**Background**

A biological pest-control service releases parasitoid wasps and their eggs over crops from its own fleet. It needs a battery-powered multirotor drone that carries its release dispenser along programmed lines. Two-person crews work from a pickup and do their own repairs at the field's edge.

**Goals**

- Carry the loaded dispenser, 0.8 kg.
- Fly for half an hour on 80% of a charge, hovering on about 480 W with the dispenser half empty.
- Come down under control after any one rotor stops.
- Take a 1 m/s landing on hard ground without bending, and stand on a 15° slope.
- Let the crew change the battery without tools, and a broken arm with hand tools and no soldering.
- Keep a dependable heading and a 915 MHz telemetry link, and show its state to people nearby.

**Constraints**

- At most 1,400 mm across the propellers and 600 mm high.
- At most 4.2 kg ready to fly, without the dispenser.
- The dispenser is fixed by four M3 screws from below, on 56 x 100 mm. It takes 22 V at 3 A and needs 220 mm between its mounting face and the ground.
- The fleet's battery is given: 22.2 V, 14 Ah, 66 x 78 x 180 mm, 1.6 kg, with an EC5 plug.
- Dusty fields, up to 40 °C, and an occasional light shower.
- 40 craft a year, at no more than US$3,000 each in parts and labour, without battery and dispenser.
- The maker is a small sheet-metal and machining workshop. It can't make carbon laminate, and there is no money for steel moulds.

The designer's answer:

**Six rotors, and what they lift**

My first sum of the pieces is 1.62 kg of battery, 1.06 of rotors, 0.87 of arms and hub, 0.36 of landing gear and 0.82 of everything else: 4.7 kg, which is over the 4.2 asked. I therefore size everything for 5.5 kg loaded, or 54 N.

Within 1,400 mm, and with 30 mm between tips, four rotors could have 560 mm propellers and would hover on less power than six. But a quadcopter that loses a rotor falls. Eight rotors could have 366 mm propellers, but they add two motors, controllers and arms to the cost. I take six, on a circle of 430 mm radius with 400 mm propellers. Neighbouring tips clear each other by 30 mm, and the span is 1,260 mm. If one rotor stops, the one opposite idles and four carry 13.5 N each. One tilt axis then shares its control with yaw, so the craft may turn as it comes down.

With the dispenser half empty, six 400 mm discs need 263 W of ideal power. At 55% overall efficiency that is 480 W. Four fifths of 22.2 V x 14 Ah is 249 Wh, or 31 minutes.

Each propeller is screwed straight to a bought 4114-class outrunner. Hover takes 0.15 N m, the motor is rated at 0.3, and its peak is 0.5. At 400 rpm/V it gives 0.024 N m per ampere, so the peak draws 22 A with the idle current. Full throttle gives 29 N a rotor, 174 N in all. The shaft runs in two 4 x 11 x 4 mm ball bearings. A circlip passes the thrust to the lower one, and 29 N is under a tenth of its static rating.

**Arms that bolt down without crushing**

Carbon plates and tubes would be lighter, but the workshop would have to buy them in, and the price speaks against that. I use aluminium: two 2 mm laser-cut plates with six 12 x 12 x 1 mm square tubes between them. A square tube gives the motor a flat seat and can't roll between the plates. Two M3 bolts, at radii 62 and 109, hold each arm. Full thrust loads them with about 29 x 321 / 47 = 200 N.

Tight bolts could dent the 1 mm walls, so a milled I-beam core, 9.7 mm square, lies in each tube. The motor's three leads run in its side channels. The core also takes about a third of the bending at the bolts.

The walls between the plates are printed in PA12, as are the arms' stops and plugs and the clamps on the legs. At 40 craft a year printing needs no mould. The walls stand only on their middle 30 mm, so that the root bolts clamp the arms and not the walls.

**Battery and dispenser under the hub**

A battery on top would mean lifting the dome at each change, and would bring its current close to the compasses. I hang it below, in a cage of four turned 8 mm posts, two printed bars and a bent 1.5 mm tray. It is lifted over the front lip, drops between two foam-lined lips, and one strap holds it. The dispenser's four threaded standoffs are clinched into the same tray and reach below the bars, so it can be fitted with the battery in place. Their ends are 254 mm above the ground.

**Legs on the side arms**

Upright legs at the hub's edge would stand 107 mm out. With the centre of gravity some 350 mm up, the craft would tip at 17°, too close to 15°. Splayed from the hub to a 605 mm track, they would lean 27° and bend. So I hang them from the two side arms, 10° from upright. Two 400 mm skids then let the craft tip fore and aft only at about 28°.

I have no spring. If the frame gives about 11 mm, a 1 m/s landing peaks near 9 g, or 243 N a leg:

- The leg, 12 mm tube with a 1.5 mm wall, bends under 243 x sin 10° x 355 mm = 15 N m, or about 130 MPa.
- The hip is a milled fork between two laser-cut cheeks. Two screws 31.5 mm apart hold it to the arm, and about 380 N pulls on the inner one.
- The side arm sees 243 N x 194 mm = 47 N m at its root bolt, less about 8 for the inertia of rotor and leg. Tube and core there have 1,020 mm⁴, so the stress is about 230 MPa. 6061-T6 yields at 240.

The side arms are therefore 6061-T6, with cores that run on past the legs. The other four, which carry no leg, are 6063-T6 with shorter cores.

**Heat, current and compasses**

Six 40 A controllers lie on the top plate, which leads their heat to the arms. Air enters through the bottom plate, rises through slots beside each controller and leaves by twenty 8 mm holes in the back of the dome.

At full load the battery gives 6 x 22 + 3 + 0.5 = 136 A, within the EC5's 150 A for seconds. The main line has no fuse, because a blown one would stop all six rotors. Each branch has its own on the power board.

The dome is ASA, vacuum-formed over one tool with 3° of draft. Printing something 220 mm wide and 125 high would be slow and dear. Two satellite receivers with compasses sit on top, about 118 mm above the main leads. The autopilot rides on rubber dampers. The telemetry radio goes on the right leg, its whip pointing down. A lamp shines up through a slot at the dome's front.

**Building and repairing it**

The walls are pegged into the bottom plate, the battery socket drops into the front wall, and the top plate closes the hub. Each arm is built aside: the motor's leads are drawn through the empty tube and the core slides in along them. The arm then goes in between the plates until its block stops it, and is bolted. Legs, power board, cage, controllers, autopilot deck and dome follow, and the propellers come last.

To change an arm, the crew takes the battery out, lifts the dome and deck, pulls three plugs and undoes two bolts. A side arm's leg must be moved over too.

**Check against the brief**

- Payload: met. Thrust is 3.2 times the loaded weight.
- Half an hour at 480 W: to be tested. The margin is one minute, and a dispenser that stays full brings it to about 28. The dispenser's own 3 A, if drawn throughout, would cut the 31 minutes to 27: its mean draw must be asked of the buyer.
- One rotor out: to be tested. The thrust suffices, 13.5 N of 29 a rotor, but yaw is weak: how the autopilot gives it up for tilt has to be worked out.
- 1 m/s landing: to be tested. The side arm has almost no margin on smooth ground; friction at the skids relieves it, sideways drift doesn't. The gear takes only 3 g on the skids' ends and 1.5 g with drift, so it needs stronger legs and side arms, or sprung feet.
- 15° slope: met, about 28° at the worst.
- Battery without tools: met, by strap and plug.
- Arm with hand tools, no soldering: met, though dome and deck come off first.
- Heading, telemetry and lamp in sunlight: to be tested. The whip hangs close beside a metal leg, 15 mm between centres, and must move clear of it. The dome hides the lamp from behind, where a second is needed.
- Span: met, 1,260 mm of 1,400. Height: met, 531 mm of 600.
- Mass: missed, 4.7 kg against 4.2. Most of this is the price of aluminium; before release 0.5 kg must come off, or the buyer must accept 4.7 kg. Where it can come from has to be worked out: plates, arms and cores weigh 0.73 kg, and bought carbon of the same sizes would save 0.73 x (1 - 1.6 / 2.7) = 0.3 kg. The other 0.2 would have to come from legs, cage and dome, and heat, landing and price would have to be worked out anew. The model doesn't have this saving yet and still shows the 4.7 kg craft.
- Dispenser: met, on its own hole pattern and 22.2 V supply, with 254 mm of height against 220.
- Fleet battery: met, 66 x 180 mm in a space of 82 x 182. It has no protection circuit, so the autopilot watches its voltage and charge, and calls the craft home when 11.2 Ah are used or at 21 V, which is 3.5 V a cell.
- Dust, heat and showers: to be tested. The motors are open and the dome's vents can let rain in; the power board therefore gets a coat of varnish once it is soldered, with its sockets and terminals masked. The model shows no varnish yet; the vents need hoods, and the controllers' temperature at 40 °C a sum.
- US$3,000: not costed. Aluminium instead of bought carbon, printed pieces and a single forming tool serve it, but parts and labour must still be priced. No piece needs home-made laminate or a steel mould.

design.py (build123d, millimetres) builds the pieces and their assembly, and ends with product, the parts list, where each made piece names the folder of its shop programs. Its other words: bodies: what moves as one, the first standing still; joins: how the copies of a body hold; joints: a tree, each at 0 in the pose drawn; cables: drawn only; order: each copy with the way it comes from, and how far; show: about six seconds of the product at work; carries: the load of its use; yearly: how many are made in a year; spec: the ratings, loads, sizes and flows of such a product; drives: what moves each axis; tools: tool points with their payload; balances: it walks, flies, swims or balances. Part 1 of 3:

FILE: design.py
import functools
import math

from build123d import *


# ---- Fasteners: M3, and M4 at the two battery terminals ----
M3, M4 = 3, 4
CLEAR, CLOSE = 3.4, 3.2  # clearance holes; the close one in tubes and their cores
CLINCH_D = 4.2  # hole for a self-clinching nut or standoff
INSERT_D, INSERT_L = 4, 4  # heat-set insert
LEAD_IN = 0.4
PLAY = 0.3  # round what goes into a printed piece

# ---- Circuit boards ----
BOARD, BOARD_HOLE = 1.6, 3.2

# ---- Arms ----
ARM, ARM_WALL, ARM_Z = 12, 1, 391  # square tube, and the height of its centre line
ARM_FROM, ARM_TO = 48, 462  # radii of its ends
ROTOR_AT = 430
BEARINGS = range(0, 360, 60)  # of the six arms; 0 is the right one
BLADE_ANGLES = (75, 3, -3, 51, -58, -9)
ARM_LOW, ARM_TOP = ARM_Z - ARM / 2, ARM_Z + ARM / 2
INNER_BOLT, ROOT_BOLT, BLOCK_BOLT = 62, 109, 137  # radii
ARM_BOLTS = (INNER_BOLT, ROOT_BOLT, BLOCK_BOLT)
CORE, CORE_FLANGE, CORE_BOSS, CORE_WEB = 9.7, 1.1, 4.8, 1.6  # the I-beam that slides into each arm's raw bore; its web at and between the bolts
CORE_LAND, CORE_OVER = 3.2, 6  # from a bolt to the thin web, and from the last bolt to the core's end
CORE_CORNER = 0.3  # its four long corners are chamfered, and clear the round corners of the tube's bore
PHASE_LEAD = 2.4  # the motor's own leads
LEAD_SLOT_AT, LEAD_SLOT = 390, (22, 8.4, 2)  # length, width, corner
ACCESS_D = 6.5  # for the motor screws and their driver
PLUG_FLANGE, PLUG_DEPTH = 2, 9
SPIGOT = ARM - 2 * ARM_WALL - PLAY  # of the plug and the bush, both glued in
BUSH_FLANGE, BUSH_DEPTH, BUSH_BORE = 1.5, 4, 8.1
CORE_FROM = ARM_FROM + BUSH_DEPTH  # the bush pushes the core home
BLOCK_FROM, BLOCK_STEP, BLOCK_TO, BLOCK_LOW, BLOCK_HIGH = 94, 112, 144, 18, 31
BLOCK_EYE, BLOCK_EYE_UP = 3, 11
NUT_WAY = (6.6, 4.5)  # width and height of the block's channel over the root nut
TIE_AT, TIE = 152, (2.5, 0.8)

# ---- Rotors ----
MOTOR_D, MOTOR_H, MOTOR_BASE_D, MOTOR_BASE_H = 48, 37, 41, 5
BELL_SEAMS, BASE_VENTS = (9.5, 26.5), 12
MOTOR_PCD, SHAFT_D = 25, 4  # the 4114 class: four M3 on 25 mm, 4 mm shaft
STATOR_D, STATOR_Z, STATOR_H, SLOTS, POLES = 41, 10, 14, 18, 24
BALL_D, BALL_W, BALL_Z = 11, 4, (2.5, 23)  # bearings 694ZZ
PROP_D, PROP_PITCH, PROP_HUB = 400, 140, 3
PROP_SCREWS = 12  # the usual flat seat: 4 mm pilot, two M3 at 12 mm
CAP_D, CAP_H = 23, 2.5
AEROFOIL = [(0.5, 0), (0.43, 0.65), (0.25, 1), (0, 0.9), (-0.25, 0.6), (-0.43, 0.3), (-0.5, 0)]  # place on the chord, share of the thickness
# Blade stations: radius, chord, lead of its middle, rise of its middle, thickness
BLADE = [(10, 16, 0, 1.5, 2.3), (29, 21, 0, 1.4, 2.5), (48, 34, -1, 0.7, 2.8), (67, 41, -2.5, -0.2, 2.6), (86, 41, -3, 0, 2.4), (105, 38, -3, 0.5, 2.2),
         (124, 34, -2.7, 1, 2), (143, 30, -2.4, 1.5, 1.7), (162, 25, -2.4, 1.9, 1.5), (181, 19, -3, 2.2, 1.2), (PROP_D / 2, 8, -5, 2.4, 0.8)]

# ---- Hub ----
PLATE = 2
HUB, HUB_TIP = 107, 118  # from the middle to a side, and to a cut corner
HUB_LOW, HUB_TOP = ARM_LOW - PLATE, ARM_TOP + PLATE
SECTORS = range(30, 390, 60)  # between the arms; 270 is the front
SKIRT_SECTORS = (30, 150, 210, 330)
WALL_AT, WALL, WALL_PLAY = 105.5, 2, 0.2
WALL_FOOT, WALL_RELIEF = 30, 0.5  # a wall stands on its middle; its ends are clear of the bottom plate
PEG_D, PEG_HOLE, PEG = 3.7, 4, (97, 44)  # in a sector's own axes
RIM_SCREW = (90, 37)  # likewise
KEY, KEY_H = (100.5, -35.5), 10  # the peg that lets the dome on one way only, in the front sector's axes
WELL_R, HATCH_D, POST_ACCESS = 42, 28, 7  # openings for the leads, the battery terminals and the cage's screws
AIR_SLOT, AIR_SLOT_AT = (17, 7), 87.5  # on both sides of each controller
SOCKET_PITCH, SOCKET_D, SOCKET_RING, SOCKET_L = 10, 9.4, 11, 16  # EC5
SOCKET_FLANGE, SOCKET_FLANGE_IN = (26, 11.8, 2), 6.5  # and how far behind the wall's face it stands
SOCKET_BLOCK, SOCKET_PEG = (12, 74), (101, 18)  # depth and length of the front wall's body; its own pegs
USB_AT, USB = 20, (10, 4.6)  # body of a USB-C panel socket
SENSOR, SENSOR_Y = (12, 10, 11), -46
MAIN_LEAD, MINUS_X = 6.5, -SOCKET_PITCH / 2  # 8 AWG; the minus lead runs through the sensor
PAYLOAD_WAY, RADIO_WAY, USB_WAY = (73, -20), (72, 11), (USB_AT, -70)  # where leads cross the plates
WAY_D, WAY_BORE = 7, 4.6  # hole and bore of their grommets

# ---- Dome; its heights count from the top of its flange ----
GASKET, GASKET_SQUEEZED, SPACER_D = 3, 2, 6  # a spacer at each screw sets the squeeze
DOME_WALL, DRAFT = 1.5, 3
DOME_Z = HUB_TOP + GASKET_SQUEEZED + DOME_WALL
DOME_R, DOME_CENTRE = 104, 1
NICHE_R = 23  # scallop over each arm
CREST = (108, 62, 110)  # length, width, height of the antenna deck
PANEL = (47, 105, 54.5)  # width, reach, height of the front panel
SCOOP = (28, 95, 30, 21)  # width, radius and height of its sill, lean
SKIRT_AT, SKIRT_H, SKIRT_W = 110, 15.5, 74
SKIRT_SLOT_TOP, SKIRT_SCREW_Z = -3.5, ARM_Z - DOME_Z
NOTCH_W, NOTCH_AT, TRIM_R = 14, 91, 5  # round each root block
LAMP_SLOT_Y, LAMP_SLOT = -95.5, (27, 4.4)
CHIMNEY, GUIDE = (26.2, 3.8), (20, 1.5)  # the lamp holder's neck in that slot; the light guide in the neck
PANEL_SCREW_X, PANEL_SCREW_Z = 14.5, 46
VENT_D, VENT_COLUMNS, VENT_ROWS = 8, (-9, -3, 3, 9), (12, 19, 26, 33)  # air outlets in the ball's back, by their angles
CREST_VENTS, CREST_VENT_Z = (20, 45), 101.5  # and in the antenna deck's rear corners
BIG_PUCK, SMALL_PUCK = (-42, 72, 18), (37, 50, 12)  # place, diameter, height
PUCK_SCREWS = 20
PUCK_WAYS, PUCK_WAY_D, PUCK_LEAD = [(-35, -43), (29, -44)], 6, 4
LAMP_BOARD, LAMP_BOARD_AT, LAMP_SCREWS = (36, 26), (-85, 37), [(-13, 1), (13, 1)]
LAMP_SEAL, LAMP_SEAL_SQUEEZED = 1.5, 1.1  # set by the play of the panel's screws
LAMP_FLOOR, LAMP_ROOF = LAMP_BOARD_AT[1] + BOARD, PANEL[2] - DOME_WALL - LAMP_SEAL_SQUEEZED
GUIDE_FROM, GUIDE_TO = LAMP_FLOOR + 3, PANEL[2] + 3.5

# ---- Electronics, all ----
VOLTS, MOTOR_AMPS, PAYLOAD_AMPS, PILOT_AMPS = 22.2, 22, 3, 2  # the currents at their peak
PILOT_VOLTS = 5.2  # at the converter; the autopilot's power port takes 4.9 to 5.5 V, behind its lead and two plugs
ESC, ESC_AT, ESC_TIE_AT, ESC_LEADS_AT = (42, 24, 9), 77, 85, 93
ESC_Z, ESC_MOUTH = HUB_TOP + ESC[2] / 2, ESC_AT - ESC[0] / 2
BULLET_D, BULLET_L, BULLET_GRIP, BULLET_PITCH = 3.5, 6, (4.8, 10), 6  # the phase plugs
PLUG_SPRING = 0.03  # a plug gives so much as it goes home
PDB_R, PDB_HOLES, PDB_POST = 42, 30.5, 25  # the 30.5 mm stack pattern
PDB_Z = ARM_LOW + PDB_POST
PDB_TOP = PDB_Z + BOARD
XT30, XT30_NOSE, XT30_PLUG_L = (10, 15.5, 5.2), (6, 13.9, 3.6), 14  # XT30(2+2), its body flush with the board's rim
XT30_PINS, XT30_SIGNALS, XT30_HOLE, XT30_AT = (5, 0), (-4, -6), 1.9, 34  # plus and minus; throttle and its ground
TERMINAL_AT, TERMINAL_HOLE, PILLAR = (7.5, -5), 4.5, (8, 18)  # the battery's two terminals hang under the board
LUG_T, LUG_W, LUG_BARREL, LUG_L = 1.5, 8.5, (7.5, 10), 17
LUG_Z = PDB_Z - PILLAR[1]
PDB_PLUG_AT = 34  # the autopilot's two plugs
PAYLOAD_BEARING, SENSOR_BEARING = 300, 240  # of their sockets on the board's rim
DECK_POST, DECK, DECK_R = 35, 2, 68
DECK_Z = HUB_TOP + DECK_POST
DAMPER_AT, DAMPER_GAP, DAMPER_NECK = (29, 36), 10, 6
TRAY_Z = DECK_Z + DECK + DAMPER_GAP
PILOT = (44, 84, 13)
PILOT_Z = TRAY_Z + DECK
RECEIVER = (22, 40, 7)

# ---- Landing gear; good for 1 m/s onto hard ground (9 g, twice the rate of an automatic landing), 3 g on the skids' ends, or 1.5 g with drift ----
LEG_D, LEG_WALL, LEG_LEAN = 12, 1.5, 10
LEG_L, LEG_OVER, LEG_BOLTS = 341, 16, 8.5  # the tube, its end above the lower hip bolt, the bolts' spacing
SKID = (400, 30, 11, 2.5)  # length, height in the middle and at the ends, thickness
LEG_DROP = LEG_L - LEG_OVER + SKID[1]
SIN, COS = math.sin(math.radians(LEG_LEAN)), math.cos(math.radians(LEG_LEAN))
HIP_X, HIP_Z = 241, LEG_DROP * COS + SKID[3] / 2 * SIN
CLAMP_X, CLAMP_W = 227, 19  # where the cheeks grip the arm
CHEEK = 2
STAY_EYE, STAY_TIP = (259, 361), 254
HIP_BOLTS = [(CLAMP_X, ARM_TOP + 4), (CLAMP_X, ARM_LOW - 4), (CLAMP_X, 338), (HIP_X, HIP_Z), (HIP_X - LEG_BOLTS * SIN, HIP_Z + LEG_BOLTS * COS), STAY_EYE]
HIP_EYE = (232, 346)
HIP_SCREWS, HIP_THREAD = (222.5, STAY_TIP), 9.5  # down through the arm into the leg's core
LEG_FORK, FORK_RELIEF = LEG_D + 0.2, 1.15  # the core's slot for the leg's raw tube; its corners are drilled out so far inside
HIP_WINDOW, HIP_WINDOW_AT = (18, 7), (225, 358)
CLAMP_GAP = 0.1  # each half of a printed clamp gives so much, then meets the other
FOOT_H, FOOT_COLLAR, FOOT_CHEEK = 51, 20, 5.5
FOOT_CROSS_Z, FOOT_BOLTS = 45, [(-12, 36), (12, 36), (-16, 14), (16, 14)]

# ---- Radio on the right leg; places count down the leg from the lower hip bolt ----
RADIO_CLAMP, WHIP_CLAMP = (42, 44, 16.5), (212, 34, 12)  # place, length, screws' offset
CLAMP_H, CLAMP_T = 10, 6.9
RADIO, RADIO_AT = (26, 10, 62), (4.5, 14, 58)
WHIP_D, WHIP_L, WHIP_X = 9, 207, -4

# ---- Battery cage ----
POST_D, POST_L, POST_AT = 8, 118, (47, 23)
POST_Z = HUB_LOW - POST_L
POST_SCREW_UP = 7.5
POST_FLAT = (3.2, 13)  # from the axis, and long: it keys the post in its bar
BAR_H, BAR_W, BAR_SOCKET = 7, 12, 14
CAGE_TRAY_W, CAGE_SHEET, CAGE_BEND, CAGE_SCREW_X = 72, 1.5, 1.5, 24
CAGE_RIM = 4.5  # at both ends of the tray, above the bend
CAGE_TONGUE = (20, 13.5)  # rises from each rim, and stops the battery
DISPENSER_HOLES, DISPENSER_POST = (56, 100), 12  # four M3 standoffs, which reach 3.5 below the bars
CAGE_Z = POST_Z - 0.5  # top of the bars
PAD, STOP_PAD = 5, 2  # under the battery, where it covers the heads of the tray's screws, and at its ends
BATTERY, BATTERY_Y, GUARD = (66, 180, 78), -10, 1
BATTERY_Z, BATTERY_END = CAGE_Z + CAGE_SHEET + PAD, BATTERY_Y - BATTERY[1] / 2
CAGE_ENDS = (BATTERY_END - GUARD - PLAY - STOP_PAD, BATTERY_END + BATTERY[1] + PLAY + STOP_PAD)  # inner faces of the tray's two lips
STRAP_W, STRAP_T = 20, 1.5

UP = (Align.CENTER, Align.CENTER, Align.MIN)
DOWN = (Align.CENTER, Align.CENTER, Align.MAX)


def lean(height):
    """What the dome's draft takes off over a height."""
    return height * math.tan(math.radians(DRAFT))


def turned(angle, x, y=0):
    """A point of an arm's or a sector's own axes, in the hub's."""
    c, s = math.cos(math.radians(angle)), math.sin(math.radians(angle))
    return x * c - y * s, x * s + y * c


def corners(x, y):
    return [(i * x, j * y) for j in (-1, 1) for i in (-1, 1)]


RIM_SCREWS = [turned(a, RIM_SCREW[0], s * RIM_SCREW[1]) for a in (90, 270) for s in (-1, 1)]
PEGS = [turned(a, u, s * v) for a, (u, v) in [*[(a, PEG) for a in SECTORS], (270, SOCKET_PEG)] for s in (-1, 1)]
DOME_KEY = turned(270, *KEY)
TERMINALS = [(s * TERMINAL_AT[0], TERMINAL_AT[1]) for s in (1, -1)]  # plus, minus
DISPENSER_SCREWS = corners(DISPENSER_HOLES[0] / 2, DISPENSER_HOLES[1] / 2)
PDB_POSTS = corners(PDB_HOLES / 2, PDB_HOLES / 2)
CAGE_SCREWS = corners(CAGE_SCREW_X, POST_AT[1])
PUCK_HOLES = [(puck[0], s * PUCK_SCREWS / 2) for puck in (BIG_PUCK, SMALL_PUCK) for s in (-1, 1)]
MOTOR_SCREWS = [ROTOR_AT - MOTOR_PCD / 2, ROTOR_AT + MOTOR_PCD / 2]
# Seats of screws and grommets on the dome: z points out of the wall
SKIRT_SEAT = Pos(SKIRT_AT - lean(SKIRT_SCREW_Z), 0, SKIRT_SCREW_Z) * Rot(0, 90 - DRAFT, 0)
BALL_RAYS = [Vector(x, y, math.sqrt(DOME_R ** 2 - x * x - y * y)) for x, y in PUCK_WAYS]
PUCK_SEATS = [Pos(0, 0, DOME_CENTRE) * Plane(ray, z_dir=ray).location for ray in BALL_RAYS]
PANEL_SEATS = [Pos(s * PANEL_SCREW_X, -PANEL[1] + lean(PANEL_SCREW_Z), PANEL_SCREW_Z) * Rot(90 - DRAFT, 0, 0) for s in (-1, 1)]
VENT_SEATS = [*[Pos(0, 0, DOME_CENTRE) * Rot(up, 0, 0) * Rot(0, 0, aside) * Pos(0, DOME_R) * Rot(-90, 0, 0) for up in VENT_ROWS for aside in VENT_COLUMNS],
              *[Pos(s * (CREST[0] - CREST[1]) / 2, 0, CREST_VENT_Z) * Rot(0, 0, 90 - s * (90 - a)) * Pos(CREST[1] / 2 + lean(CREST[2] - CREST_VENT_Z), 0) * Rot(0, 90 - DRAFT, 0)
                for s in (-1, 1) for a in CREST_VENTS]]


# ======== Dome ========

def dome_form(inset=0, foot=0):
    """The dome as a solid: its outside, or with inset = the wall its inside, run on by foot below the rim."""
    def seams(where):
        """Edges of the ball's faces."""
        ball = [f for f in form.faces().filter_by(GeomType.SPHERE) if abs(f.radius - DOME_R + inset) < 0.01]
        return [e for f in ball for e in f.edges() if where(e.position_at(0.5))]

    with BuildPart() as form:
        with Locations((0, 0, DOME_CENTRE)):
            Sphere(DOME_R - inset, rotation=(0, 0, 90))
        split(bisect_by=Plane.XY.offset(-5))
        with PolarLocations(DOME_R, 6), Locations((0, 0, -10)):
            Cone(NICHE_R + inset - lean(10), NICHE_R + inset + lean(90), 100, align=UP, mode=Mode.SUBTRACT)
        fillet([e for f in form.faces().filter_by(GeomType.CONE) for e in f.edges() if e.position_at(0.5).Z > -4.99], 4 - inset)

        with BuildSketch(Plane.XY.offset(CREST[2] - 30)):
            SlotOverall(CREST[0] - 2 * inset + 2 * lean(30), CREST[1] - 2 * inset + 2 * lean(30))
        extrude(amount=30 - inset, taper=DRAFT)
        fillet(form.edges().group_by(Axis.Z)[-1], 3 - inset)
        fillet(seams(lambda p: p.Z > CREST[2] - 25), 4 + inset)

        with BuildPart() as panel:
            with BuildSketch(Plane.XY.offset(-5)), Locations((0, 20 - PANEL[1] - lean(5))):
                RectangleRounded(PANEL[0] - 2 * inset + 2 * lean(5), 40 - 2 * inset, 7 - inset)
            extrude(amount=PANEL[2] + 5 - inset, taper=DRAFT)
            fillet(panel.edges().group_by(Axis.Z)[-1], 3.2 - inset)
        fillet(seams(lambda p: abs(p.X) < PANEL[0] / 2 and p.Y < -80 and -4 < p.Z < PANEL[2] + 1), 2 + inset)

        with BuildPart(mode=Mode.SUBTRACT) as scoops:
            with Locations(*[Rot(0, 0, a) * Pos(SCOOP[1], 0, SCOOP[2]) * Rot(0, -SCOOP[3], 0) * Pos(-inset, 0, -inset) for a in SKIRT_SECTORS]):
                Box(30, SCOOP[0] + 2 * inset, 70, align=(Align.MIN, Align.CENTER, Align.MIN))
            fillet(scoops.edges(), 6 + inset)
        fillet(seams(lambda p: SCOOP[2] - 5 < p.Z < 80 and any(abs(turned(-a, p.X, p.Y)[1]) < SCOOP[0] / 2 + 2 for a in SKIRT_SECTORS)), 4 - inset)

        with BuildPart() as plinth:
            with BuildSketch(Plane.XY.offset(-SKIRT_H - foot)) as plan:
                RegularPolygon(SKIRT_AT - inset + lean(SKIRT_H + foot), 6, major_radius=False)
                fillet(plan.vertices(), 12 - inset + lean(SKIRT_H + foot))
            extrude(amount=SKIRT_H + foot - inset, taper=DRAFT)
            fillet(plinth.edges().group_by(Axis.Z)[-1], 2.5 - inset)
        flange = min(form.faces().filter_by(Plane.XY), key=lambda f: abs(f.center().Z + inset))
        fillet(flange.inner_wires()[0].edges(), 1 + inset)
    return form.part


def dome_trim():
    """The dome's outline from above: the hub's hexagon, with four skirts and a notch at each arm."""
    with BuildSketch() as trim:
        RegularPolygon(HUB, 6, major_radius=False)
        with Locations(*[Rot(0, 0, a) * Pos(HUB, 0) for a in SKIRT_SECTORS]):
            Rectangle(16, SKIRT_W)
        fillet([v for v in trim.vertices() if abs(Vector(v).length - math.hypot(HUB, SKIRT_W / 2)) < 0.01], TRIM_R + 0.5)
        with PolarLocations(NOTCH_AT + 25, 6):
            RectangleRounded(50, NOTCH_W, TRIM_R + 0.5, mode=Mode.SUBTRACT)
    return trim.sketch


def make_dome():
    outside, inside, trim = dome_form(), dome_form(DOME_WALL, 1), dome_trim()
    with BuildPart() as dome:
        add(outside)
        add(inside, mode=Mode.SUBTRACT)
        with BuildSketch(Plane.XY.offset(-SKIRT_H - 1)):
            Circle(140)
            add(trim, mode=Mode.SUBTRACT)
        extrude(amount=SKIRT_H + 2, mode=Mode.SUBTRACT)
        with Locations(*[Rot(0, 0, a) * Pos(SKIRT_AT, 0, SKIRT_SLOT_TOP) for a in SKIRT_SECTORS]):
            Box(8, CLEAR, SKIRT_H, align=DOWN, mode=Mode.SUBTRACT)
        with BuildSketch(Plane.XY.offset(PANEL[2] - 2)):
            with Locations((0, LAMP_SLOT_Y)):
                SlotOverall(*LAMP_SLOT)
            with Locations(*PUCK_HOLES):
                Circle(CLEAR / 2)
        extrude(amount=CREST[2], mode=Mode.SUBTRACT)
        with Locations(*RIM_SCREWS, *PANEL_SEATS):
            Cylinder(CLEAR / 2, 6, mode=Mode.SUBTRACT)
        with Locations(*PUCK_SEATS):
            Cylinder(PUCK_WAY_D / 2, 6, mode=Mode.SUBTRACT)
        with Locations(*VENT_SEATS):
            Cylinder(VENT_D / 2, 6, mode=Mode.SUBTRACT)
        with Locations(DOME_KEY):
            Cylinder(PEG_HOLE / 2, 6, mode=Mode.SUBTRACT)
    return dome.part


def make_dome_gasket():
    with BuildPart() as gasket:
        with BuildSketch():
            RegularPolygon(HUB, 6, major_radius=False)
            with BuildSketch(mode=Mode.SUBTRACT):
                Circle(DOME_R - 3)
                with PolarLocations(DOME_R, 6):
                    Circle(NICHE_R + 1, mode=Mode.SUBTRACT)
            with PolarLocations(NOTCH_AT + 25, 6):
                RectangleRounded(50, NOTCH_W, TRIM_R, mode=Mode.SUBTRACT)
            with Locations(*RIM_SCREWS):
                Circle(SPACER_D / 2, mode=Mode.SUBTRACT)
            with Locations(DOME_KEY):
                Circle(PEG_HOLE / 2, mode=Mode.SUBTRACT)
        extrude(amount=GASKET)
    return gasket.part


def make_rim_spacer():
    with BuildPart() as spacer:
        Cylinder(SPACER_D / 2, GASKET_SQUEEZED, align=UP)
        Hole(1.6)
    return spacer.part


def make_lamp_holder():
    """In the dome's axes: fits behind the front panel, and leads the lamp's light up through the slot."""
    floor, roof = LAMP_FLOOR, LAMP_ROOF
    front = lambda z: -PANEL[1] + lean(z) + DOME_WALL
    with BuildPart() as holder:
        with BuildSketch(Plane.YZ):
            Polygon((front(GUIDE_FROM), GUIDE_FROM), (LAMP_SLOT_Y + 4.5, GUIDE_FROM), (LAMP_SLOT_Y + 4.5, roof), (front(roof), roof), align=None)
        extrude(amount=PANEL_SCREW_X + 3.5, both=True)
        chamfer(holder.faces().sort_by(Axis.Y)[0].edges().filter_by(Axis.X, reverse=True), 1)
        with Locations(*[(x, LAMP_BOARD_AT[0] + y, floor) for x, y in LAMP_SCREWS]):
            Cylinder(3.7, 7, align=UP)
            with Locations((0, -5, 3)):
                Box(7.4, 10, 4, align=UP)
        with BuildSketch(Plane.XY.offset(roof)), Locations((0, LAMP_SLOT_Y)):
            SlotOverall(*CHIMNEY)
        extrude(amount=GUIDE_TO - roof)
        with BuildSketch(Plane.XY.offset(floor)), Locations((0, LAMP_SLOT_Y)):
            Rectangle(GUIDE[0] + PLAY, GUIDE[1] + PLAY)
        extrude(amount=30, mode=Mode.SUBTRACT)
        with Locations(*PANEL_SEATS):
            Cylinder(INSERT_D / 2, DOME_WALL + INSERT_L + 1.5, align=DOWN, mode=Mode.SUBTRACT)
        with Locations(*[(x, LAMP_BOARD_AT[0] + y, floor) for x, y in LAMP_SCREWS]):
            Cylinder(INSERT_D / 2, INSERT_L + 1.5, align=UP, mode=Mode.SUBTRACT)
    return holder.part


def make_light_guide():
    """Lying flat: y runs up the neck, which it shuts against rain."""
    with BuildPart() as guide:
        Box(GUIDE[0], GUIDE_TO - GUIDE_FROM, GUIDE[1], align=(Align.CENTER, Align.MIN, Align.MIN))
    return guide.part


def make_lamp_seal():
    """Round the neck, under the dome's slot"""
    with BuildPart() as seal:
        with BuildSketch():
            SlotOverall(LAMP_SLOT[0] + 4, LAMP_SLOT[1] + 3.4)
            SlotOverall(*CHIMNEY, mode=Mode.SUBTRACT)
        extrude(amount=LAMP_SEAL)
    return seal.part


def make_lamp_board():
    with BuildPart() as board:
        with BuildSketch():
            RectangleRounded(*LAMP_BOARD, 3)
            with Locations(*LAMP_SCREWS):
                Circle(BOARD_HOLE / 2, mode=Mode.SUBTRACT)
        extrude(amount=BOARD)
    return board.part


def make_large_antenna():
    r, h = BIG_PUCK[1] / 2, BIG_PUCK[2]
    with BuildPart() as puck:
        with BuildSketch(Plane.XZ) as half:
            Polygon((0, 0), (15, 0), (22, 3), (r, 6), (r, 13.5), (22, h - 0.5), (0, h), align=None)
            fillet([v for v in half.vertices() if v.X == r], 1.5)
            with Locations((r, 11.5)):  # seam of its lid
                Rectangle(0.8, 0.5, mode=Mode.SUBTRACT)
        revolve(axis=Axis.Z)
        with Locations((0, 0, h - 0.2)):
            Cylinder(5, 0.5, align=UP)  # safety button
        with GridLocations(0, PUCK_SCREWS, 1, 2):
            Cylinder(M3 / 2, 6, align=UP, mode=Mode.SUBTRACT)
    return puck.part


def make_small_antenna():
    r, h = SMALL_PUCK[1] / 2, SMALL_PUCK[2]
    with BuildPart() as puck:
        with BuildSketch(Plane.XZ) as half:
            with BuildLine():
                Polyline((0, h), (0, 0), (15, 0), (r, 4.5), (r, 7.5))
                RadiusArc((r, 7.5), (0, h), -72)
            make_face()
            fillet([v for v in half.vertices() if abs(v.X - r) < 0.01], 1.5)
        revolve(axis=Axis.Z)
        with GridLocations(0, PUCK_SCREWS, 1, 2):
            Cylinder(M3 / 2, 6, align=UP, mode=Mode.SUBTRACT)
    return puck.part


# ======== Hub ========

def hub_outline(root_hole):
    """What both hub plates share."""
    with BuildSketch() as outline:
        RegularPolygon(HUB, 6, major_radius=False)
        RegularPolygon(HUB_TIP, 6, major_radius=False, rotation=30, mode=Mode.INTERSECT)
        fillet(outline.vertices(), 3)
        with PolarLocations(INNER_BOLT, 6):
            Circle(CLEAR / 2, mode=Mode.SUBTRACT)
        with PolarLocations(ROOT_BOLT, 6):
            Circle(root_hole / 2, mode=Mode.SUBTRACT)
        with Locations(*PEGS):
            Circle(PEG_HOLE / 2, mode=Mode.SUBTRACT)
    return outline.sketch


# both plates are aluminium
def make_top_plate():
    """The controllers' heat sink too: it leads their heat to the arms, in the rotors' wash."""
    outline = hub_outline(CLINCH_D)
    with BuildPart() as plate:
        with BuildSketch():
            add(outline)
            Circle(WELL_R, mode=Mode.SUBTRACT)
            with PolarLocations(AIR_SLOT_AT, 6, 30), GridLocations(0, ESC[1] + AIR_SLOT[1], 1, 2):  # air rises past each controller to the dome's vents
                SlotOverall(*AIR_SLOT, mode=Mode.SUBTRACT)
            with Locations(*RIM_SCREWS):
                Circle(CLEAR / 2, mode=Mode.SUBTRACT)
            with Locations(DOME_KEY):
                Circle(PEG_HOLE / 2, mode=Mode.SUBTRACT)
            with Locations(*corners(*POST_AT)):
                Circle(POST_ACCESS / 2, mode=Mode.SUBTRACT)
            with Locations(PAYLOAD_WAY, RADIO_WAY, USB_WAY):
                Circle(WAY_D / 2, mode=Mode.SUBTRACT)
        extrude(amount=PLATE)
    return plate.part


def make_bottom_plate():
    outline = hub_outline(CLEAR)
    with BuildPart() as plate:
        with BuildSketch():
            add(outline)
            Circle(HATCH_D / 2, mode=Mode.SUBTRACT)
            with Locations(*[Rot(0, 0, a) * Pos(88, 0) for a in SECTORS if a != 270]):  # air inlets
                SlotOverall(44, 16, rotation=90, mode=Mode.SUBTRACT)
            with Locations(*PDB_POSTS, *corners(*POST_AT)):
                Circle(CLEAR / 2, mode=Mode.SUBTRACT)
            with Locations(PAYLOAD_WAY):
                Circle(WAY_D / 2, mode=Mode.SUBTRACT)
        extrude(amount=PLATE)
    return plate.part


def wall_pegs(at):
    """Two pegs that run through a wall into both plates."""
    with BuildPart() as pegs:
        with Locations(*[(at[0], s * at[1], ARM / 2) for s in (-1, 1)]):
            Cylinder(PEG_D / 2, ARM + 2 * PLATE)
        chamfer(pegs.edges().filter_by(GeomType.CIRCLE), LEAD_IN)
    return pegs.part


def wall_relief():
    """What is taken from under a wall's two ends, so that the root bolts clamp the plates on the arms and not on the walls."""
    with BuildPart() as relief:
        Box(2 * HUB_TIP, 2 * HUB_TIP, WALL_RELIEF, align=UP)
        Box(2 * HUB_TIP, WALL_FOOT, WALL_RELIEF, align=UP, mode=Mode.SUBTRACT)
    return relief.part


def wall_body():
    """A wall between two arms, along y at x = WALL_AT: its end blocks guide the arms, its pegs locate the plates."""
    side = ARM / 2 + WALL_PLAY
    tip = (WALL_AT, WALL_AT * math.tan(math.radians(30)) - side / math.cos(math.radians(30)))
    half = [tip, turned(30, 91, -side), turned(30, 91, -side - 11), turned(30, 101, -side - 11), (WALL_AT - WALL, 42), (WALL_AT - WALL, 0)]
    pegs, relief = wall_pegs(PEG), wall_relief()
    with BuildPart() as wall:
        with BuildSketch() as plan:
            Polygon((WALL_AT, 0), *half, align=None)
            fillet([v for v in plan.vertices() if v.Y > 1], 1)
            mirror(about=Plane.XZ)
        extrude(amount=ARM)
        add(relief, mode=Mode.SUBTRACT)
        add(pegs)
        with Locations(*[(RIM_SCREW[0], s * RIM_SCREW[1], ARM) for s in (-1, 1)]):
            Cylinder(INSERT_D / 2, INSERT_L + 1.5, align=DOWN, mode=Mode.SUBTRACT)
    return wall.part


def make_hub_wall():
    body, seat = wall_body(), Pos(0, 0, DOME_Z - ARM_LOW) * SKIRT_SEAT * Pos(0, 0, -DOME_WALL)
    with BuildPart() as wall:
        add(body)
        with Locations(seat):
            Cylinder(4.5, 7, align=DOWN)
            Cylinder(INSERT_D / 2, 7, align=DOWN, mode=Mode.SUBTRACT)
        with Locations(Rot(0, 0, -30) * Pos(105, ARM / 2, ARM / 2)):  # way for the radio's lead
            Box(40, 8, 3.6, mode=Mode.SUBTRACT)
    return wall.part


def make_socket_wall():
    """The battery socket drops in from above; its flange gives the plug's push and pull to the wall, and the four pegs beside it to the plates."""
    body, pegs, relief = wall_body(), wall_pegs(SOCKET_PEG), wall_relief()
    wide, _, thick = SOCKET_FLANGE
    with BuildPart() as wall:
        with Locations((WALL_AT, 0, 0)):
            Box(*SOCKET_BLOCK, ARM, align=(Align.MAX, Align.CENTER, Align.MIN))
        add(relief, mode=Mode.SUBTRACT)
        add(body)
        add(pegs)
        with Locations((*KEY, ARM)):
            Cylinder(PEG_D / 2, KEY_H, align=UP)
        chamfer(wall.edges().group_by(Axis.Z)[-1], 1)
        with BuildSketch(Plane.YZ.offset(WALL_AT)):
            with Locations((0, ARM / 2)):
                SlotCenterToCenter(SOCKET_PITCH, SOCKET_D + PLAY)
                Rectangle(SOCKET_PITCH + SOCKET_D + PLAY, ARM, align=(Align.CENTER, Align.MIN))
            with Locations((USB_AT, ARM / 2)):
                SlotOverall(USB[0] + PLAY, USB[1] + PLAY)
        extrude(amount=-SOCKET_BLOCK[0], mode=Mode.SUBTRACT)
        with Locations((WALL_AT - SOCKET_FLANGE_IN - thick / 2, 0, 0)):
            Box(thick + PLAY, wide + PLAY, ARM, align=UP, mode=Mode.SUBTRACT)
        chamfer([e for e in wall.edges().filter_by(Axis.Y) if abs(e.center().Z - ARM) < 0.01 and SOCKET_D < abs(e.center().Y) < wide / 2], LEAD_IN)
    return wall.part


def ec5_poles(diameter, plus):
    """The two poles of an EC5; the plus pole, on that side of x, is square-backed and keys the plug."""
    with BuildSketch() as poles:
        with GridLocations(SOCKET_PITCH, 0, 2, 1):
            Circle(diameter / 2)
        with Locations((plus * (SOCKET_PITCH + diameter / 2) / 2, 0)):
            Rectangle(diameter / 2, diameter)
        fillet(poles.vertices().group_by(Axis.X)[-1 if plus > 0 else 0], diameter / 5)
    return poles.sketch


def make_battery_socket():
    """EC5 panel socket; z points out of the wall."""
    rings, mouths = ec5_poles(SOCKET_RING, 1), ec5_poles(8, 1)
    with BuildPart() as socket:
        with BuildSketch():
            SlotCenterToCenter(SOCKET_PITCH, SOCKET_D)
        extrude(amount=-SOCKET_L)
        with Locations((0, 0, -SOCKET_FLANGE_IN)):
            Box(*SOCKET_FLANGE, align=DOWN)
        extrude(rings, amount=2, dir=(0, 0, 1))
        with BuildSketch(Plane.XY.offset(2)):
            add(mouths)
        extrude(amount=-12, mode=Mode.SUBTRACT)
        with Locations((0, 0, -10)), GridLocations(SOCKET_PITCH, 0, 2, 1):
            Cylinder(2.5, 8, align=UP)
    return socket.part


def make_service_socket():
    """USB-C panel socket, mouth 8.4 x 2.6; z points out of the wall."""
    with BuildPart() as socket:
        with BuildSketch():
            SlotOverall(*USB)
        extrude(amount=-12)
        with BuildSketch():
            SlotOverall(13, 7)
        extrude(amount=1.5)
        with BuildSketch(Plane.XY.offset(1.5)):
            SlotOverall(8.4, 2.6)
            Rectangle(6.7, 0.7, mode=Mode.SUBTRACT)
        extrude(amount=-6.5, mode=Mode.SUBTRACT)
    return socket.part


# ======== Arms ========

def arm_tube(bolts):
    """Along x at its true radii, centred on y and z."""
    with BuildPart() as arm:
        with BuildSketch(Plane.YZ.offset(ARM_FROM)):
            Rectangle(ARM, ARM)
            Rectangle(ARM - 2 * ARM_WALL, ARM - 2 * ARM_WALL, mode=Mode.SUBTRACT)
        extrude(amount=ARM_TO - ARM_FROM)
        with Locations(*[(x, 0) for x in bolts]):
            Hole(CLOSE / 2)
        with Locations(*[(x, 0) for x in MOTOR_SCREWS]):
            Hole(CLEAR / 2)
        with BuildSketch(), Locations((LEAD_SLOT_AT, 0)):
            RectangleRounded(*LEAD_SLOT)
        extrude(amount=ARM, mode=Mode.SUBTRACT)
        with Locations(*[(x, 0) for x in MOTOR_SCREWS]):
            Cylinder(ACCESS_D / 2, ARM, align=DOWN, mode=Mode.SUBTRACT)
    return arm.part


def make_arm():
    return arm_tube(ARM_BOLTS)


def make_side_arm():
    return arm_tube(ARM_BOLTS + HIP_SCREWS)


def core_pockets(bolts):
    """From where to where a core's web is thin; the first stretch runs out at the root."""
    return [(a + CORE_LAND, b - CORE_LAND) for a, b in zip((CORE_FROM - CORE, *bolts), bolts)]


def arm_core(bolts):
    """Takes the bolts' squeeze and a third of the bending. The motor's leads are drawn through the empty tube and laid in the core's open channels,
    and it slides in along them: no bolt or edge is pushed across a lead."""
    channel = CORE - 2 * CORE_FLANGE
    with BuildPart() as core:
        with BuildSketch(Plane.YZ.offset(CORE_FROM)):
            Rectangle(CORE, CORE)
        extrude(amount=bolts[-1] + CORE_OVER - CORE_FROM)
        chamfer(core.edges().group_by(Axis.X)[-1], LEAD_IN)
        chamfer(core.edges().filter_by(Axis.X), CORE_CORNER)
        with BuildSketch(Plane.YZ.offset(CORE_FROM)), GridLocations(CORE + CORE_BOSS, 0, 2, 1):
            Rectangle(CORE, channel)
        extrude(amount=ARM_TO, mode=Mode.SUBTRACT)
        for side in (1, -1):
            with BuildSketch(Plane.XZ.offset(side * CORE_WEB / 2)):
                for a, b in core_pockets(bolts):
                    with Locations(((a + b) / 2, 0)):
                        SlotOverall(b - a, channel)
            extrude(amount=side * CORE, mode=Mode.SUBTRACT)
        with Locations(*[(x, 0) for x in bolts]):
            Hole(CLOSE / 2)
    return core.part


def make_arm_core():
    return arm_core(ARM_BOLTS)


def make_side_core():
    """It runs on past the leg, and carries the landing with the tube."""
    return arm_core(ARM_BOLTS + HIP_SCREWS)


def make_arm_plug():
    """z points out of the tube's end."""
    with BuildPart() as plug:
        Box(SPIGOT, SPIGOT, PLUG_DEPTH, align=DOWN)
        chamfer(plug.edges().filter_by(Axis.Z), 1)
        chamfer(plug.edges().group_by(Axis.Z)[0], 0.6)
        Box(ARM, ARM, PLUG_FLANGE, align=UP)
        chamfer(plug.edges().group_by(Axis.Z)[-1], LEAD_IN)
        with Locations((0, 0, -1)):
            Box(SPIGOT - 3, SPIGOT - 3, PLUG_DEPTH, align=DOWN, mode=Mode.SUBTRACT)
        with BuildSketch(Plane.XY.offset(PLUG_FLANGE)):
            Rectangle(11, 1.4, rotation=45)
            Rectangle(11, 1.4, rotation=-45)
        extrude(amount=-1, mode=Mode.SUBTRACT)
    return plug.part


def make_arm_bush():
    """Keeps the motor's leads off the tube's sawn root, and leads the arm in between the plates; z points out of the tube."""
    with BuildPart() as bush:
        Box(SPIGOT, SPIGOT, BUSH_DEPTH, align=DOWN)
        chamfer(bush.edges().filter_by(Axis.Z), 0.6)
        chamfer(bush.edges().group_by(Axis.Z)[0], 0.3)
        Box(ARM - 2 * PLAY, ARM - 2 * PLAY, BUSH_FLANGE, align=UP)
        chamfer(bush.edges().group_by(Axis.Z)[-1], LEAD_IN)
        with BuildSketch():
            RectangleRounded(BUSH_BORE, BUSH_BORE, 1.5)
        extrude(amount=BUSH_DEPTH, both=True, mode=Mode.SUBTRACT)
        fillet(bush.faces().sort_by(Axis.Z)[-1].inner_wires()[0].edges(), 0.8)
    return bush.part


def make_root_block():
    """Comes screwed to its arm: its step meets the top plate's edge when the arm's holes are in line, and its toe covers the root nut. At its true radii, z = 0 on the arm."""
    stop = HUB_TIP + 0.1
    with BuildPart() as block:
        with BuildSketch(Plane.XZ) as side:
            Polygon((BLOCK_FROM, PLATE), (stop, PLATE), (stop, 0), (BLOCK_TO, 0), (BLOCK_TO, BLOCK_LOW), (BLOCK_STEP, BLOCK_LOW),
                    (BLOCK_STEP, BLOCK_HIGH), (BLOCK_FROM, BLOCK_HIGH), align=None)
            fillet([v for v in side.vertices() if (v.X, v.Y) == (BLOCK_STEP, BLOCK_LOW)], 10)
            fillet(side.vertices().group_by(Axis.Y)[-1], 1.5)
        extrude(amount=ARM / 2, both=True)
        with BuildSketch(), Locations(((BLOCK_FROM + BLOCK_TO) / 2, 0)):
            RectangleRounded(BLOCK_TO - BLOCK_FROM, ARM, 3)
        extrude(amount=BLOCK_HIGH, mode=Mode.INTERSECT)
        chamfer(block.edges().filter_by(Axis.Y).group_by(Axis.X)[0].sort_by(Axis.Z)[0], 0.8)
        with BuildSketch():
            SlotCenterPoint((BLOCK_FROM, 0), (ROOT_BOLT + PLAY, 0), NUT_WAY[0])
        extrude(amount=PLATE + NUT_WAY[1], mode=Mode.SUBTRACT)
        with Locations(Pos(ROOT_BOLT, 0, BLOCK_EYE_UP) * Rot(90, 0, 0)):
            Hole(BLOCK_EYE / 2)
        with Locations((BLOCK_BOLT, 0)):
            Cylinder(INSERT_D / 2, INSERT_L + 2, align=UP, mode=Mode.SUBTRACT)
        with Locations((126, 0, 0), (100.5, 0, 0)):  # cored from below
            Box(8, ARM - 4, BLOCK_LOW - 3, align=UP, mode=Mode.SUBTRACT)
    return block.part


def make_lead_grommet():
    """z = 0 on top of the arm."""
    length, width, corner = LEAD_SLOT
    with BuildPart() as grommet:
        with BuildSketch():
            RectangleRounded(length, width, corner)
        extrude(amount=-ARM_WALL)
        with BuildSketch():
            RectangleRounded(length + 2, width + 2, corner + 1)
        extrude(amount=0.7)
        with BuildSketch(Plane.XY.offset(-ARM_WALL)):
            RectangleRounded(length + 1.2, width + 1.2, corner + 0.6)
        extrude(amount=-0.6)
        with BuildSketch():
            RectangleRounded(length - 1, width - 1, corner - 0.5)
        extrude(amount=2, both=True, mode=Mode.SUBTRACT)
    return grommet.part


def make_cable_tie():
    """Round the arm and the radio's lead behind it; about x."""
    with BuildPart() as tie:
        with BuildSketch(Plane.YZ) as loop:
            Polygon((-ARM / 2, -ARM / 2), (ARM / 2, -ARM / 2), (ARM / 2 + 3.7, -1.5), (ARM / 2 + 3.7, 1.5), (ARM / 2, ARM / 2), (-ARM / 2, ARM / 2), align=None)
            inner = loop.face()
            offset(amount=TIE[1])
            add(inner, mode=Mode.SUBTRACT)
        extrude(amount=TIE[0] / 2, both=True)
        with Locations((0, 0, -ARM / 2 - 0.3)):
            Box(4, 4, 3.5, align=DOWN)
    return tie.part


# ======== Rotors; z = 0 on top of the arm ========

def make_motor_base():
    with BuildPart() as base:
        with BuildSketch(Plane.XZ):
            Polygon((0, 0), (MOTOR_BASE_D / 2 - 1.5, 0), (MOTOR_BASE_D / 2, 1.5), (MOTOR_BASE_D / 2, MOTOR_BASE_H), (7.5, MOTOR_BASE_H), (7.5, STATOR_Z), (7, STATOR_Z),
                    (7, BALL_Z[1] + BALL_W), (0, BALL_Z[1] + BALL_W), align=None)
        revolve(axis=Axis.Z)
        Hole(4.5)
        Cylinder(BALL_D / 2, BALL_Z[0] + BALL_W, align=UP, mode=Mode.SUBTRACT)
        with Locations((0, 0, BALL_Z[1])):
            Cylinder(BALL_D / 2, BALL_W, align=UP, mode=Mode.SUBTRACT)
        with PolarLocations(MOTOR_PCD / 2, 4):
            Hole(M3 / 2)
        with PolarLocations(13.5, 4, 45):
            Hole(4.5)
        with Locations((0, 0, MOTOR_BASE_H)), PolarLocations(MOTOR_BASE_D / 2, BASE_VENTS, 180 / BASE_VENTS):  # air enters under the bell
            Box(6, 3.5, 2.5, align=DOWN, mode=Mode.SUBTRACT)
        with Locations((-MOTOR_BASE_D / 2 + 1, 0, 2.7)):  # outlet of the three leads
            Box(5, 9, 4)
    return base.part


def make_motor_stator():
    with BuildPart() as stator:
        with BuildSketch(Plane.XY.offset(STATOR_Z)):
            Circle(STATOR_D / 2)
            Circle(STATOR_D / 2 - 1.2, mode=Mode.SUBTRACT)
            with PolarLocations(STATOR_D / 2, SLOTS, 180 / SLOTS):
                Rectangle(4, 1.6, mode=Mode.SUBTRACT)
            Circle(12)
            with PolarLocations(15.5, SLOTS):
                Rectangle(8.4, 2)
            Circle(7, mode=Mode.SUBTRACT)
        extrude(amount=STATOR_H)
    return stator.part


def make_motor_winding():
    with BuildPart() as winding:
        with PolarLocations(15.7, SLOTS), Locations((0, 0, STATOR_Z + STATOR_H / 2)):
            Box(6.6, 4.2, STATOR_H + 4)
            Box(6.6, 2, STATOR_H, mode=Mode.SUBTRACT)
        with BuildSketch(Plane.XY.offset(STATOR_Z - 3)):  # the coils' connections
            Circle(14.5)
            Circle(12, mode=Mode.SUBTRACT)
        extrude(amount=1.5)
    return winding.part


def make_motor_bearing():
    with BuildPart() as bearing:
        Cylinder(BALL_D / 2, BALL_W, align=UP)
        Hole(SHAFT_D / 2)
        with BuildSketch(Plane.XY.offset(-0.7), Plane.XY.offset(BALL_W - 0.3)):  # shields
            Circle(BALL_D / 2 - 0.9)
            Circle(SHAFT_D / 2 + 0.9, mode=Mode.SUBTRACT)
        extrude(amount=1, mode=Mode.SUBTRACT)
    return bearing.part


def make_motor_bell():
    r, rim = MOTOR_D / 2, 29
    with BuildPart() as bell:
        with BuildSketch(Plane.XZ):
            Polygon((9, MOTOR_H - 5), (r - 2.5, rim - 1), (r - 1, rim - 1), (r - 1, rim + 1.5), (10, MOTOR_H - 0.5), (9, MOTOR_H - 0.5), align=None)
        revolve(axis=Axis.Z)
        with BuildSketch(), PolarLocations(r / 2, 6, 30):  # six spokes
            Rectangle(r, 4)
        extrude(amount=MOTOR_H, mode=Mode.INTERSECT)
        with BuildSketch(Plane.XZ):
            Polygon((r - 1.5, MOTOR_BASE_H + 0.6), (r - 1, MOTOR_BASE_H + 0.6), (r, MOTOR_BASE_H + 2.5), (r, rim - 0.5), (r - 0.7, rim), (r - 2.5, rim), (r - 2.5, rim - 2), (r - 1.5, rim - 2), align=None)
            Polygon((SHAFT_D / 2, BALL_Z[1] + BALL_W + 0.1), (2.8, BALL_Z[1] + BALL_W + 0.1), (4, rim + 1), (9.5, MOTOR_H - 6), (9.5, MOTOR_H), (SHAFT_D / 2, MOTOR_H), align=None)
            with Locations(*[(r, z) for z in BELL_SEAMS]):  # where the magnet ring meets the rim and the spokes
                Rectangle(0.6, 0.5, mode=Mode.SUBTRACT)
        revolve(axis=Axis.Z)
        with GridLocations(PROP_SCREWS, 0, 2, 1):
            Hole(M3 / 2)
    return bell.part


def make_motor_magnets():
    with BuildPart() as magnets:
        with BuildSketch(Plane.XY.offset(STATOR_Z)):
            Circle(MOTOR_D / 2 - 1.5)
            Circle(STATOR_D / 2 + 0.3, mode=Mode.SUBTRACT)
            with PolarLocations(STATOR_D / 2 + 0.6, POLES):
                Rectangle(2, 1, mode=Mode.SUBTRACT)
        extrude(amount=STATOR_H)
    return magnets.part


def make_motor_shaft():
    """With its circlip under the lower bearing; its top is the propeller's pilot."""
    with BuildPart() as shaft:
        with Locations((0, 0, 0.6)):
            Cylinder(SHAFT_D / 2 - 0.015, MOTOR_H + PROP_HUB + CAP_H - 1, align=UP)
        chamfer(shaft.edges().filter_by(GeomType.CIRCLE), 0.3)
        with Locations((0, 0, BALL_Z[0] - 0.05)):
            Cylinder(3.5, 0.6, align=DOWN)
    return shaft.part


def blade_section(r, chord, ahead, rise, thick):
    """A cambered section, leading toward +y, set at the pitch angle; it flattens into the hub."""
    twist = min(1, max(0, r - 20) / 45)
    place = Pos(r, ahead, rise) * Rot(twist * math.degrees(math.atan(PROP_PITCH / (2 * math.pi * r))), 0, 0)
    camber = 0.04 * chord * twist
    faces = [[(0, u * chord, camber * (0.5 - 4 * u * u) + side * share * thick / 2) for u, share in AEROFOIL] for side in (1, -1)]
    return place * Wire([Edge.make_spline([Vector(p) for p in points], parameters=list(range(len(AEROFOIL)))) for points in (faces[0], faces[1][::-1])])


@functools.cache
def make_left_propeller():
    """Turns anticlockwise, seen from above."""
    blade = Solid.make_loft([blade_section(*station) for station in BLADE])
    with BuildPart() as propeller:
        with PolarLocations(0, 2):
            add(blade)
        Cylinder(CAP_D / 2 + 2.5, PROP_HUB, align=UP)
        Hole(SHAFT_D / 2 + 0.02)
        with GridLocations(PROP_SCREWS, 0, 2, 1):
            Hole(1.6)
    return propeller.part


def make_right_propeller():
    left = make_left_propeller()
    with BuildPart() as propeller:
        add(left)
        mirror(about=Plane.XZ, mode=Mode.REPLACE)
    return propeller.part


def make_propeller_cap():
    with BuildPart() as cap:
        Cylinder(CAP_D / 2, CAP_H, align=UP)
        chamfer(cap.edges().group_by(Axis.Z)[-1], 1)
        Hole(SHAFT_D / 2 + 0.1)
        with GridLocations(PROP_SCREWS, 0, 2, 1):
            Hole(1.6)
    return cap.part


# ======== Electronics, all ========

def make_speed_controller():
    """Lies on its flat heat spreader; its three phase sockets open to -x, its supply and signal leads rise from its outer end."""
    with BuildPart() as esc:
        Box(*ESC, align=UP)
        fillet(esc.edges().filter_by(Axis.X).group_by(Axis.Z)[-1], 2)
        with Locations(Pos(-ESC[0] / 2, 0, ESC[2] / 2) * Rot(0, 90, 0)), GridLocations(0, BULLET_PITCH, 1, 3):
            Cylinder(BULLET_D / 2, BULLET_L + 1, align=UP, mode=Mode.SUBTRACT)
    return esc.part


def make_controller_tie():
    """Round a controller and the strip of plate between its air slots; about x, z = 0 under the plate."""
    high = PLATE + ESC[2]
    with BuildPart() as tie:
        with BuildSketch(Plane.YZ) as loop:
            Rectangle(ESC[1], high, align=(Align.CENTER, Align.MIN))
            fillet(loop.vertices().group_by(Axis.Y)[-1], 2)
            inner = loop.face()
            offset(amount=TIE[1])
            add(inner, mode=Mode.SUBTRACT)
        extrude(amount=TIE[0] / 2, both=True)
        with Locations((0, 7, high + 0.3)):
            Box(4, 4, 3.5, align=UP)
    return tie.part


def make_phase_plug():
    """A bullet in its sleeve; z points into the socket, from its mouth."""
    with BuildPart() as plug:
        Cylinder((BULLET_D + PLUG_SPRING) / 2, BULLET_L, align=UP)
        chamfer(plug.edges().group_by(Axis.Z)[-1], 0.6)
        Cylinder(BULLET_GRIP[0] / 2, BULLET_GRIP[1], align=DOWN)
    return plug.part


def xt30_nose(less=0):
    """What an XT30(2+2) socket puts into its plug, keyed by two bevels; along x from the board's rim, z = 0 on the board."""
    length, width, height = XT30_NOSE
    with BuildPart() as nose:
        with Locations((PDB_R, 0, XT30[2] / 2)):
            Box(length, width - less, height - less, align=(Align.MIN, Align.CENTER, Align.CENTER))
        chamfer(nose.edges().filter_by(Axis.X).group_by(Axis.Y)[0], 1)
    return nose.part


def make_controller_socket():
    nose = xt30_nose()
    with BuildPart() as socket:
        with Locations((PDB_R, 0)):
            Box(*XT30, align=(Align.MAX, Align.CENTER, Align.MIN))
        add(nose)
        with Locations(*[(XT30_AT, y) for y in XT30_PINS]):
            Cylinder(XT30_HOLE / 2 - 0.1, BOARD + 1, align=DOWN)
    return socket.part


def make_controller_plug():
    nose = xt30_nose(PLUG_SPRING)
    with BuildPart() as plug:
        with Locations((PDB_R, 0)):
            Box(XT30_PLUG_L, *XT30[1:], align=(Align.MIN, Align.CENTER, Align.MIN))
        fillet(plug.edges().filter_by(Axis.X), 0.8)
        add(nose, mode=Mode.SUBTRACT)
    return plug.part

def make_power_board():
    with BuildPart() as board:
        with BuildSketch():
            Circle(PDB_R)
            with Locations(*PDB_POSTS):
                Circle(BOARD_HOLE / 2, mode=Mode.SUBTRACT)
            with Locations(*TERMINALS):
                Circle(TERMINAL_HOLE / 2, mode=Mode.SUBTRACT)
            with PolarLocations(XT30_AT, 6, 30), Locations(*[(0, y) for y in XT30_PINS]):
                Circle(XT30_HOLE / 2, mode=Mode.SUBTRACT)
        extrude(amount=BOARD)
    return board.part


PILLAR_THREAD = 9


def make_terminal_pillar():
    """z = 0 under the board: spigot and shoulder are soldered in, and a lug is screwed to its foot."""
    with BuildPart() as pillar:
        Cylinder(TERMINAL_HOLE / 2 - 0.1, BOARD + 1, align=UP)
        chamfer(pillar.edges().group_by(Axis.Z)[-1], LEAD_IN)
        Cylinder(PILLAR[0] / 2, PILLAR[1], align=DOWN)
        with Locations((0, 0, -PILLAR[1])):
            Cylinder(M4 / 2, PILLAR_THREAD, align=UP, mode=Mode.SUBTRACT)
    return pillar.part


def make_ring_lug():
    """z = 0 on its palm; its sleeved barrel points to -y."""
    barrel, length = LUG_BARREL
    with BuildPart() as lug:
        with BuildSketch():
            Circle(LUG_W / 2)
            Rectangle(barrel - 1, LUG_L - length + 1, align=(Align.CENTER, Align.MAX))
            Circle(M4 / 2 + 0.15, mode=Mode.SUBTRACT)
        extrude(amount=-LUG_T)
        with Locations(Pos(0, -LUG_L, ARM_Z - LUG_Z) * Rot(-90, 0, 0)):
            Cylinder(barrel / 2, length, align=UP)
    return lug.part


def make_current_sensor():
    with BuildPart() as sensor:
        Box(*SENSOR, align=UP)
        with Locations(Pos(0, 0, ARM / 2) * Rot(90, 0, 0)):
            Hole(MAIN_LEAD / 2 + PLAY)
    return sensor.part


def make_deck():
    with BuildPart() as deck:
        with BuildSketch() as plan:
            RegularPolygon(DECK_R + 1, 6)
            fillet(plan.vertices(), 6.5)
            with PolarLocations(INNER_BOLT, 6):
                Circle(CLEAR / 2, mode=Mode.SUBTRACT)
            with Locations(*corners(*DAMPER_AT)):
                Circle(DAMPER_NECK / 2, mode=Mode.SUBTRACT)
            with GridLocations(2 * PDB_PLUG_AT, 0, 2, 1):
                RectangleRounded(26, 42, 8, mode=Mode.SUBTRACT)
            with GridLocations(0, 78, 1, 2):
                RectangleRounded(36, 22, 8, mode=Mode.SUBTRACT)
        extrude(amount=DECK)
    return deck.part


def make_autopilot_tray():
    with BuildPart() as tray:
        with BuildSketch():
            RectangleRounded(2 * DAMPER_AT[0] + 14, 2 * DAMPER_AT[1] + 14, 7)
            with GridLocations(PILOT[0] + 30, 0, 2, 1):
                RectangleRounded(30, 54, 8, mode=Mode.SUBTRACT)
            RectangleRounded(22, 54, 8, mode=Mode.SUBTRACT)
            with Locations(*corners(*DAMPER_AT)):
                Circle(DAMPER_NECK / 2, mode=Mode.SUBTRACT)
        extrude(amount=DECK)
    return tray.part


def make_damper():
    """z = 0 on top of the deck."""
    neck, gap = DAMPER_NECK / 2, DAMPER_GAP
    with BuildPart() as damper:
        with BuildSketch(Plane.XZ):
            with BuildLine():
                Polyline((4.5, 0), (neck, 0), (neck, -DECK), (4, -DECK), (3.2, -DECK - 1.5), (1.5, -DECK - 1.5), (1.5, gap + DECK + 1.5), (3.2, gap + DECK + 1.5),
                         (4, gap + DECK), (neck, gap + DECK), (neck, gap), (4.5, gap))
                ThreePointArc((4.5, gap), (6.5, gap / 2), (4.5, 0))
            make_face()
        revolve(axis=Axis.Z)
    return damper.part


PILOT_PORT_Z = 7
PILOT_PORTS = {"throttle": (-13, 0), "power": (13, 0)}  # on top; the others lie round its sides


def make_autopilot():
    with BuildPart() as pilot:
        with BuildSketch():
            RectangleRounded(*PILOT[:2], 4)
        extrude(amount=PILOT[2])
        chamfer(pilot.edges().group_by(Axis.Z)[-1], 1)
        with Locations((0, 0, PILOT[2])), GridLocations(26, 16, 2, 5):  # JST GH sockets
            Box(4.4, 11, 3, align=DOWN, mode=Mode.SUBTRACT)
        with Locations(*[(x, y, PILOT[2] - 3) for x, y in PILOT_PORTS.values()]):  # and the plugs in them
            Box(4, 10.4, 5, align=UP)
        with Locations((0, -25, PILOT_PORT_Z), (0, 12, PILOT_PORT_Z)):
            Box(PILOT[0] + 2, 10.4, 5)
        with Locations((-11, 0, PILOT_PORT_Z), (11, 0, PILOT_PORT_Z)):
            Box(9, PILOT[1] + 2, 4)
    return pilot.part


def make_receiver():
    with BuildPart() as receiver:
        Box(*RECEIVER, align=UP)
        fillet(receiver.edges().filter_by(Axis.Z), 2)
        with Locations(Pos(0, -14, RECEIVER[2] / 2) * Rot(0, 90, 0)):  # its two aerials
            Cylinder(0.8, 100)
    return receiver.part


# ======== Landing gear; the hip's pieces lie flat, with x outward and y up at their true places ========

def make_leg_cheek():
    inner, outer = CLAMP_X - CLAMP_W / 2, CLAMP_X + CLAMP_W / 2
    with BuildPart() as cheek:
        with BuildSketch() as plan:
            Polygon((inner, ARM_TOP + 9), (inner, 349), (221.5, 332), (232, 332), (235, 336), (248, 338), (248, 348), (254, 354), (265, 356), (265, 366), (252, 370), (246, 375),
                    (outer, 371), (outer, ARM_TOP + 9), align=None)
            fillet(plan.vertices(), 3)
            with Locations(*HIP_BOLTS, HIP_EYE):
                Circle(CLEAR / 2, mode=Mode.SUBTRACT)
        extrude(amount=CHEEK)
    return cheek.part


HIP_FLAT = Pos(HIP_X, HIP_Z) * Rot(0, 0, LEG_LEAN)  # the leg's axes, lying flat: y runs up the leg


FORK_RELIEFS = [HIP_FLAT * Pos(s * (LEG_FORK / 2 - FORK_RELIEF), LEG_OVER - FORK_RELIEF) for s in (-1, 1)]
CORE_HOLES = [*HIP_BOLTS[1:3], STAY_EYE, HIP_EYE]


def leg_core_outline():
    """A seat under the arm, a fork round the leg's end, and the stay, which rises from the fork's outer prong to a second seat."""
    inner, outer = CLAMP_X - CLAMP_W / 2 + 1, CLAMP_X + CLAMP_W / 2 - 1
    eye, bridge = STAY_EYE[0] + 5, 374
    with BuildSketch() as plan:
        Polygon((inner, ARM_LOW), (inner, 349), (222, 333), (231.5, 333), (239, 340), (245, 349), (249, 349.5), (254, 355), (eye, 356.5), (eye, 365), (STAY_TIP + 5, ARM_LOW),
                (STAY_TIP - 5, ARM_LOW), (STAY_TIP - 3, bridge), (outer, bridge), (outer, ARM_LOW), align=None)
        fillet([v for v in plan.vertices() if v.Y < ARM_LOW and not HIP_X - 5 < v.X < HIP_X + 10 or v.Y == bridge], 3)
        with Locations(HIP_FLAT * Pos(0, LEG_OVER)):
            Rectangle(LEG_FORK, 50, align=(Align.CENTER, Align.MAX), mode=Mode.SUBTRACT)
        fillet([v for v in plan.vertices() if abs(abs((v.X - HIP_X) * COS + (v.Y - HIP_Z) * SIN) - LEG_FORK / 2) < 0.01 and v.Y < HIP_Z], 0.6)  # leads the leg in
    return plan.sketch


def make_leg_core():
    """Boxes the leg in between the cheeks, and is screwed to the arm at both seats, so that the leg can neither splay nor tuck in."""
    outline = leg_core_outline()
    with BuildPart() as core:
        with BuildSketch():
            add(outline)
            with Locations(*CORE_HOLES, *FORK_RELIEFS):
                Circle(CLEAR / 2, mode=Mode.SUBTRACT)
            with Locations(HIP_WINDOW_AT):
                SlotOverall(*HIP_WINDOW, rotation=90, mode=Mode.SUBTRACT)
        extrude(amount=ARM / 2, both=True)
        with Locations(*[Pos(x, ARM_LOW) * Rot(90, 0, 0) for x in HIP_SCREWS]):
            Cylinder(M3 / 2, HIP_THREAD, align=UP, mode=Mode.SUBTRACT)
            Cylinder(1.25, HIP_THREAD + 2, align=UP, mode=Mode.SUBTRACT)
    return core.part


def make_leg_saddle():
    """Spaces the cheeks above the arm."""
    with BuildPart() as saddle:
        with BuildSketch(), Locations((CLAMP_X, ARM_TOP + 4.25)):
            RectangleRounded(CLAMP_W - 1, 8.5, 2)
        extrude(amount=ARM / 2, both=True)
        with Locations(HIP_BOLTS[0]):
            Hole(CLEAR / 2)
        with BuildSketch(Plane.XZ.offset(-ARM_TOP)):  # over the inner hip screw
            SlotCenterPoint((HIP_SCREWS[0] - 5, 0), (HIP_SCREWS[0], 0), 6.2)
        extrude(amount=-1.9, mode=Mode.SUBTRACT)
    return saddle.part


LEG_FOOT_HOLE = FOOT_CROSS_Z - LEG_DROP


def leg_tube(clamps):
    with BuildPart() as leg:
        with BuildSketch(Plane.XY.offset(LEG_OVER)):
            Circle(LEG_D / 2)
            Circle(LEG_D / 2 - LEG_WALL, mode=Mode.SUBTRACT)
        extrude(amount=-LEG_L)
        with Locations(*[Pos(0, 0, z) * Rot(90, 0, 0) for z in (0, LEG_BOLTS)], Pos(0, 0, LEG_FOOT_HOLE) * Rot(0, 90, 0)):
            Cylinder(CLOSE / 2, 2 * LEG_D, mode=Mode.SUBTRACT)
        for clamp in clamps:
            with Locations(Pos(0, 0, -clamp[0]) * Rot(90, 0, 0)):
                Cylinder(CLOSE / 2, LEG_D, align=UP, mode=Mode.SUBTRACT)
    return leg.part


def make_left_leg():
    return leg_tube([])


def make_right_leg():
    return leg_tube([RADIO_CLAMP, WHIP_CLAMP])


def make_skid():
    """A blade on edge, lying flat here: x along it, y up. It stands on its two ends."""
    length, high, low, thick = SKID
    with BuildPart() as skid:
        with BuildSketch() as plan:
            Polygon((0, 4), (60, 4), (length / 2 - 30, 0), (length / 2, 0), (length / 2, low), (24, high), (0, high), align=None)
            fillet(plan.vertices().group_by(Axis.X)[-1], 3)
            mirror(about=Plane.YZ)
            with Locations(*FOOT_BOLTS[2:]):
                Circle(CLEAR / 2, mode=Mode.SUBTRACT)
        extrude(amount=thick)
    return skid.part
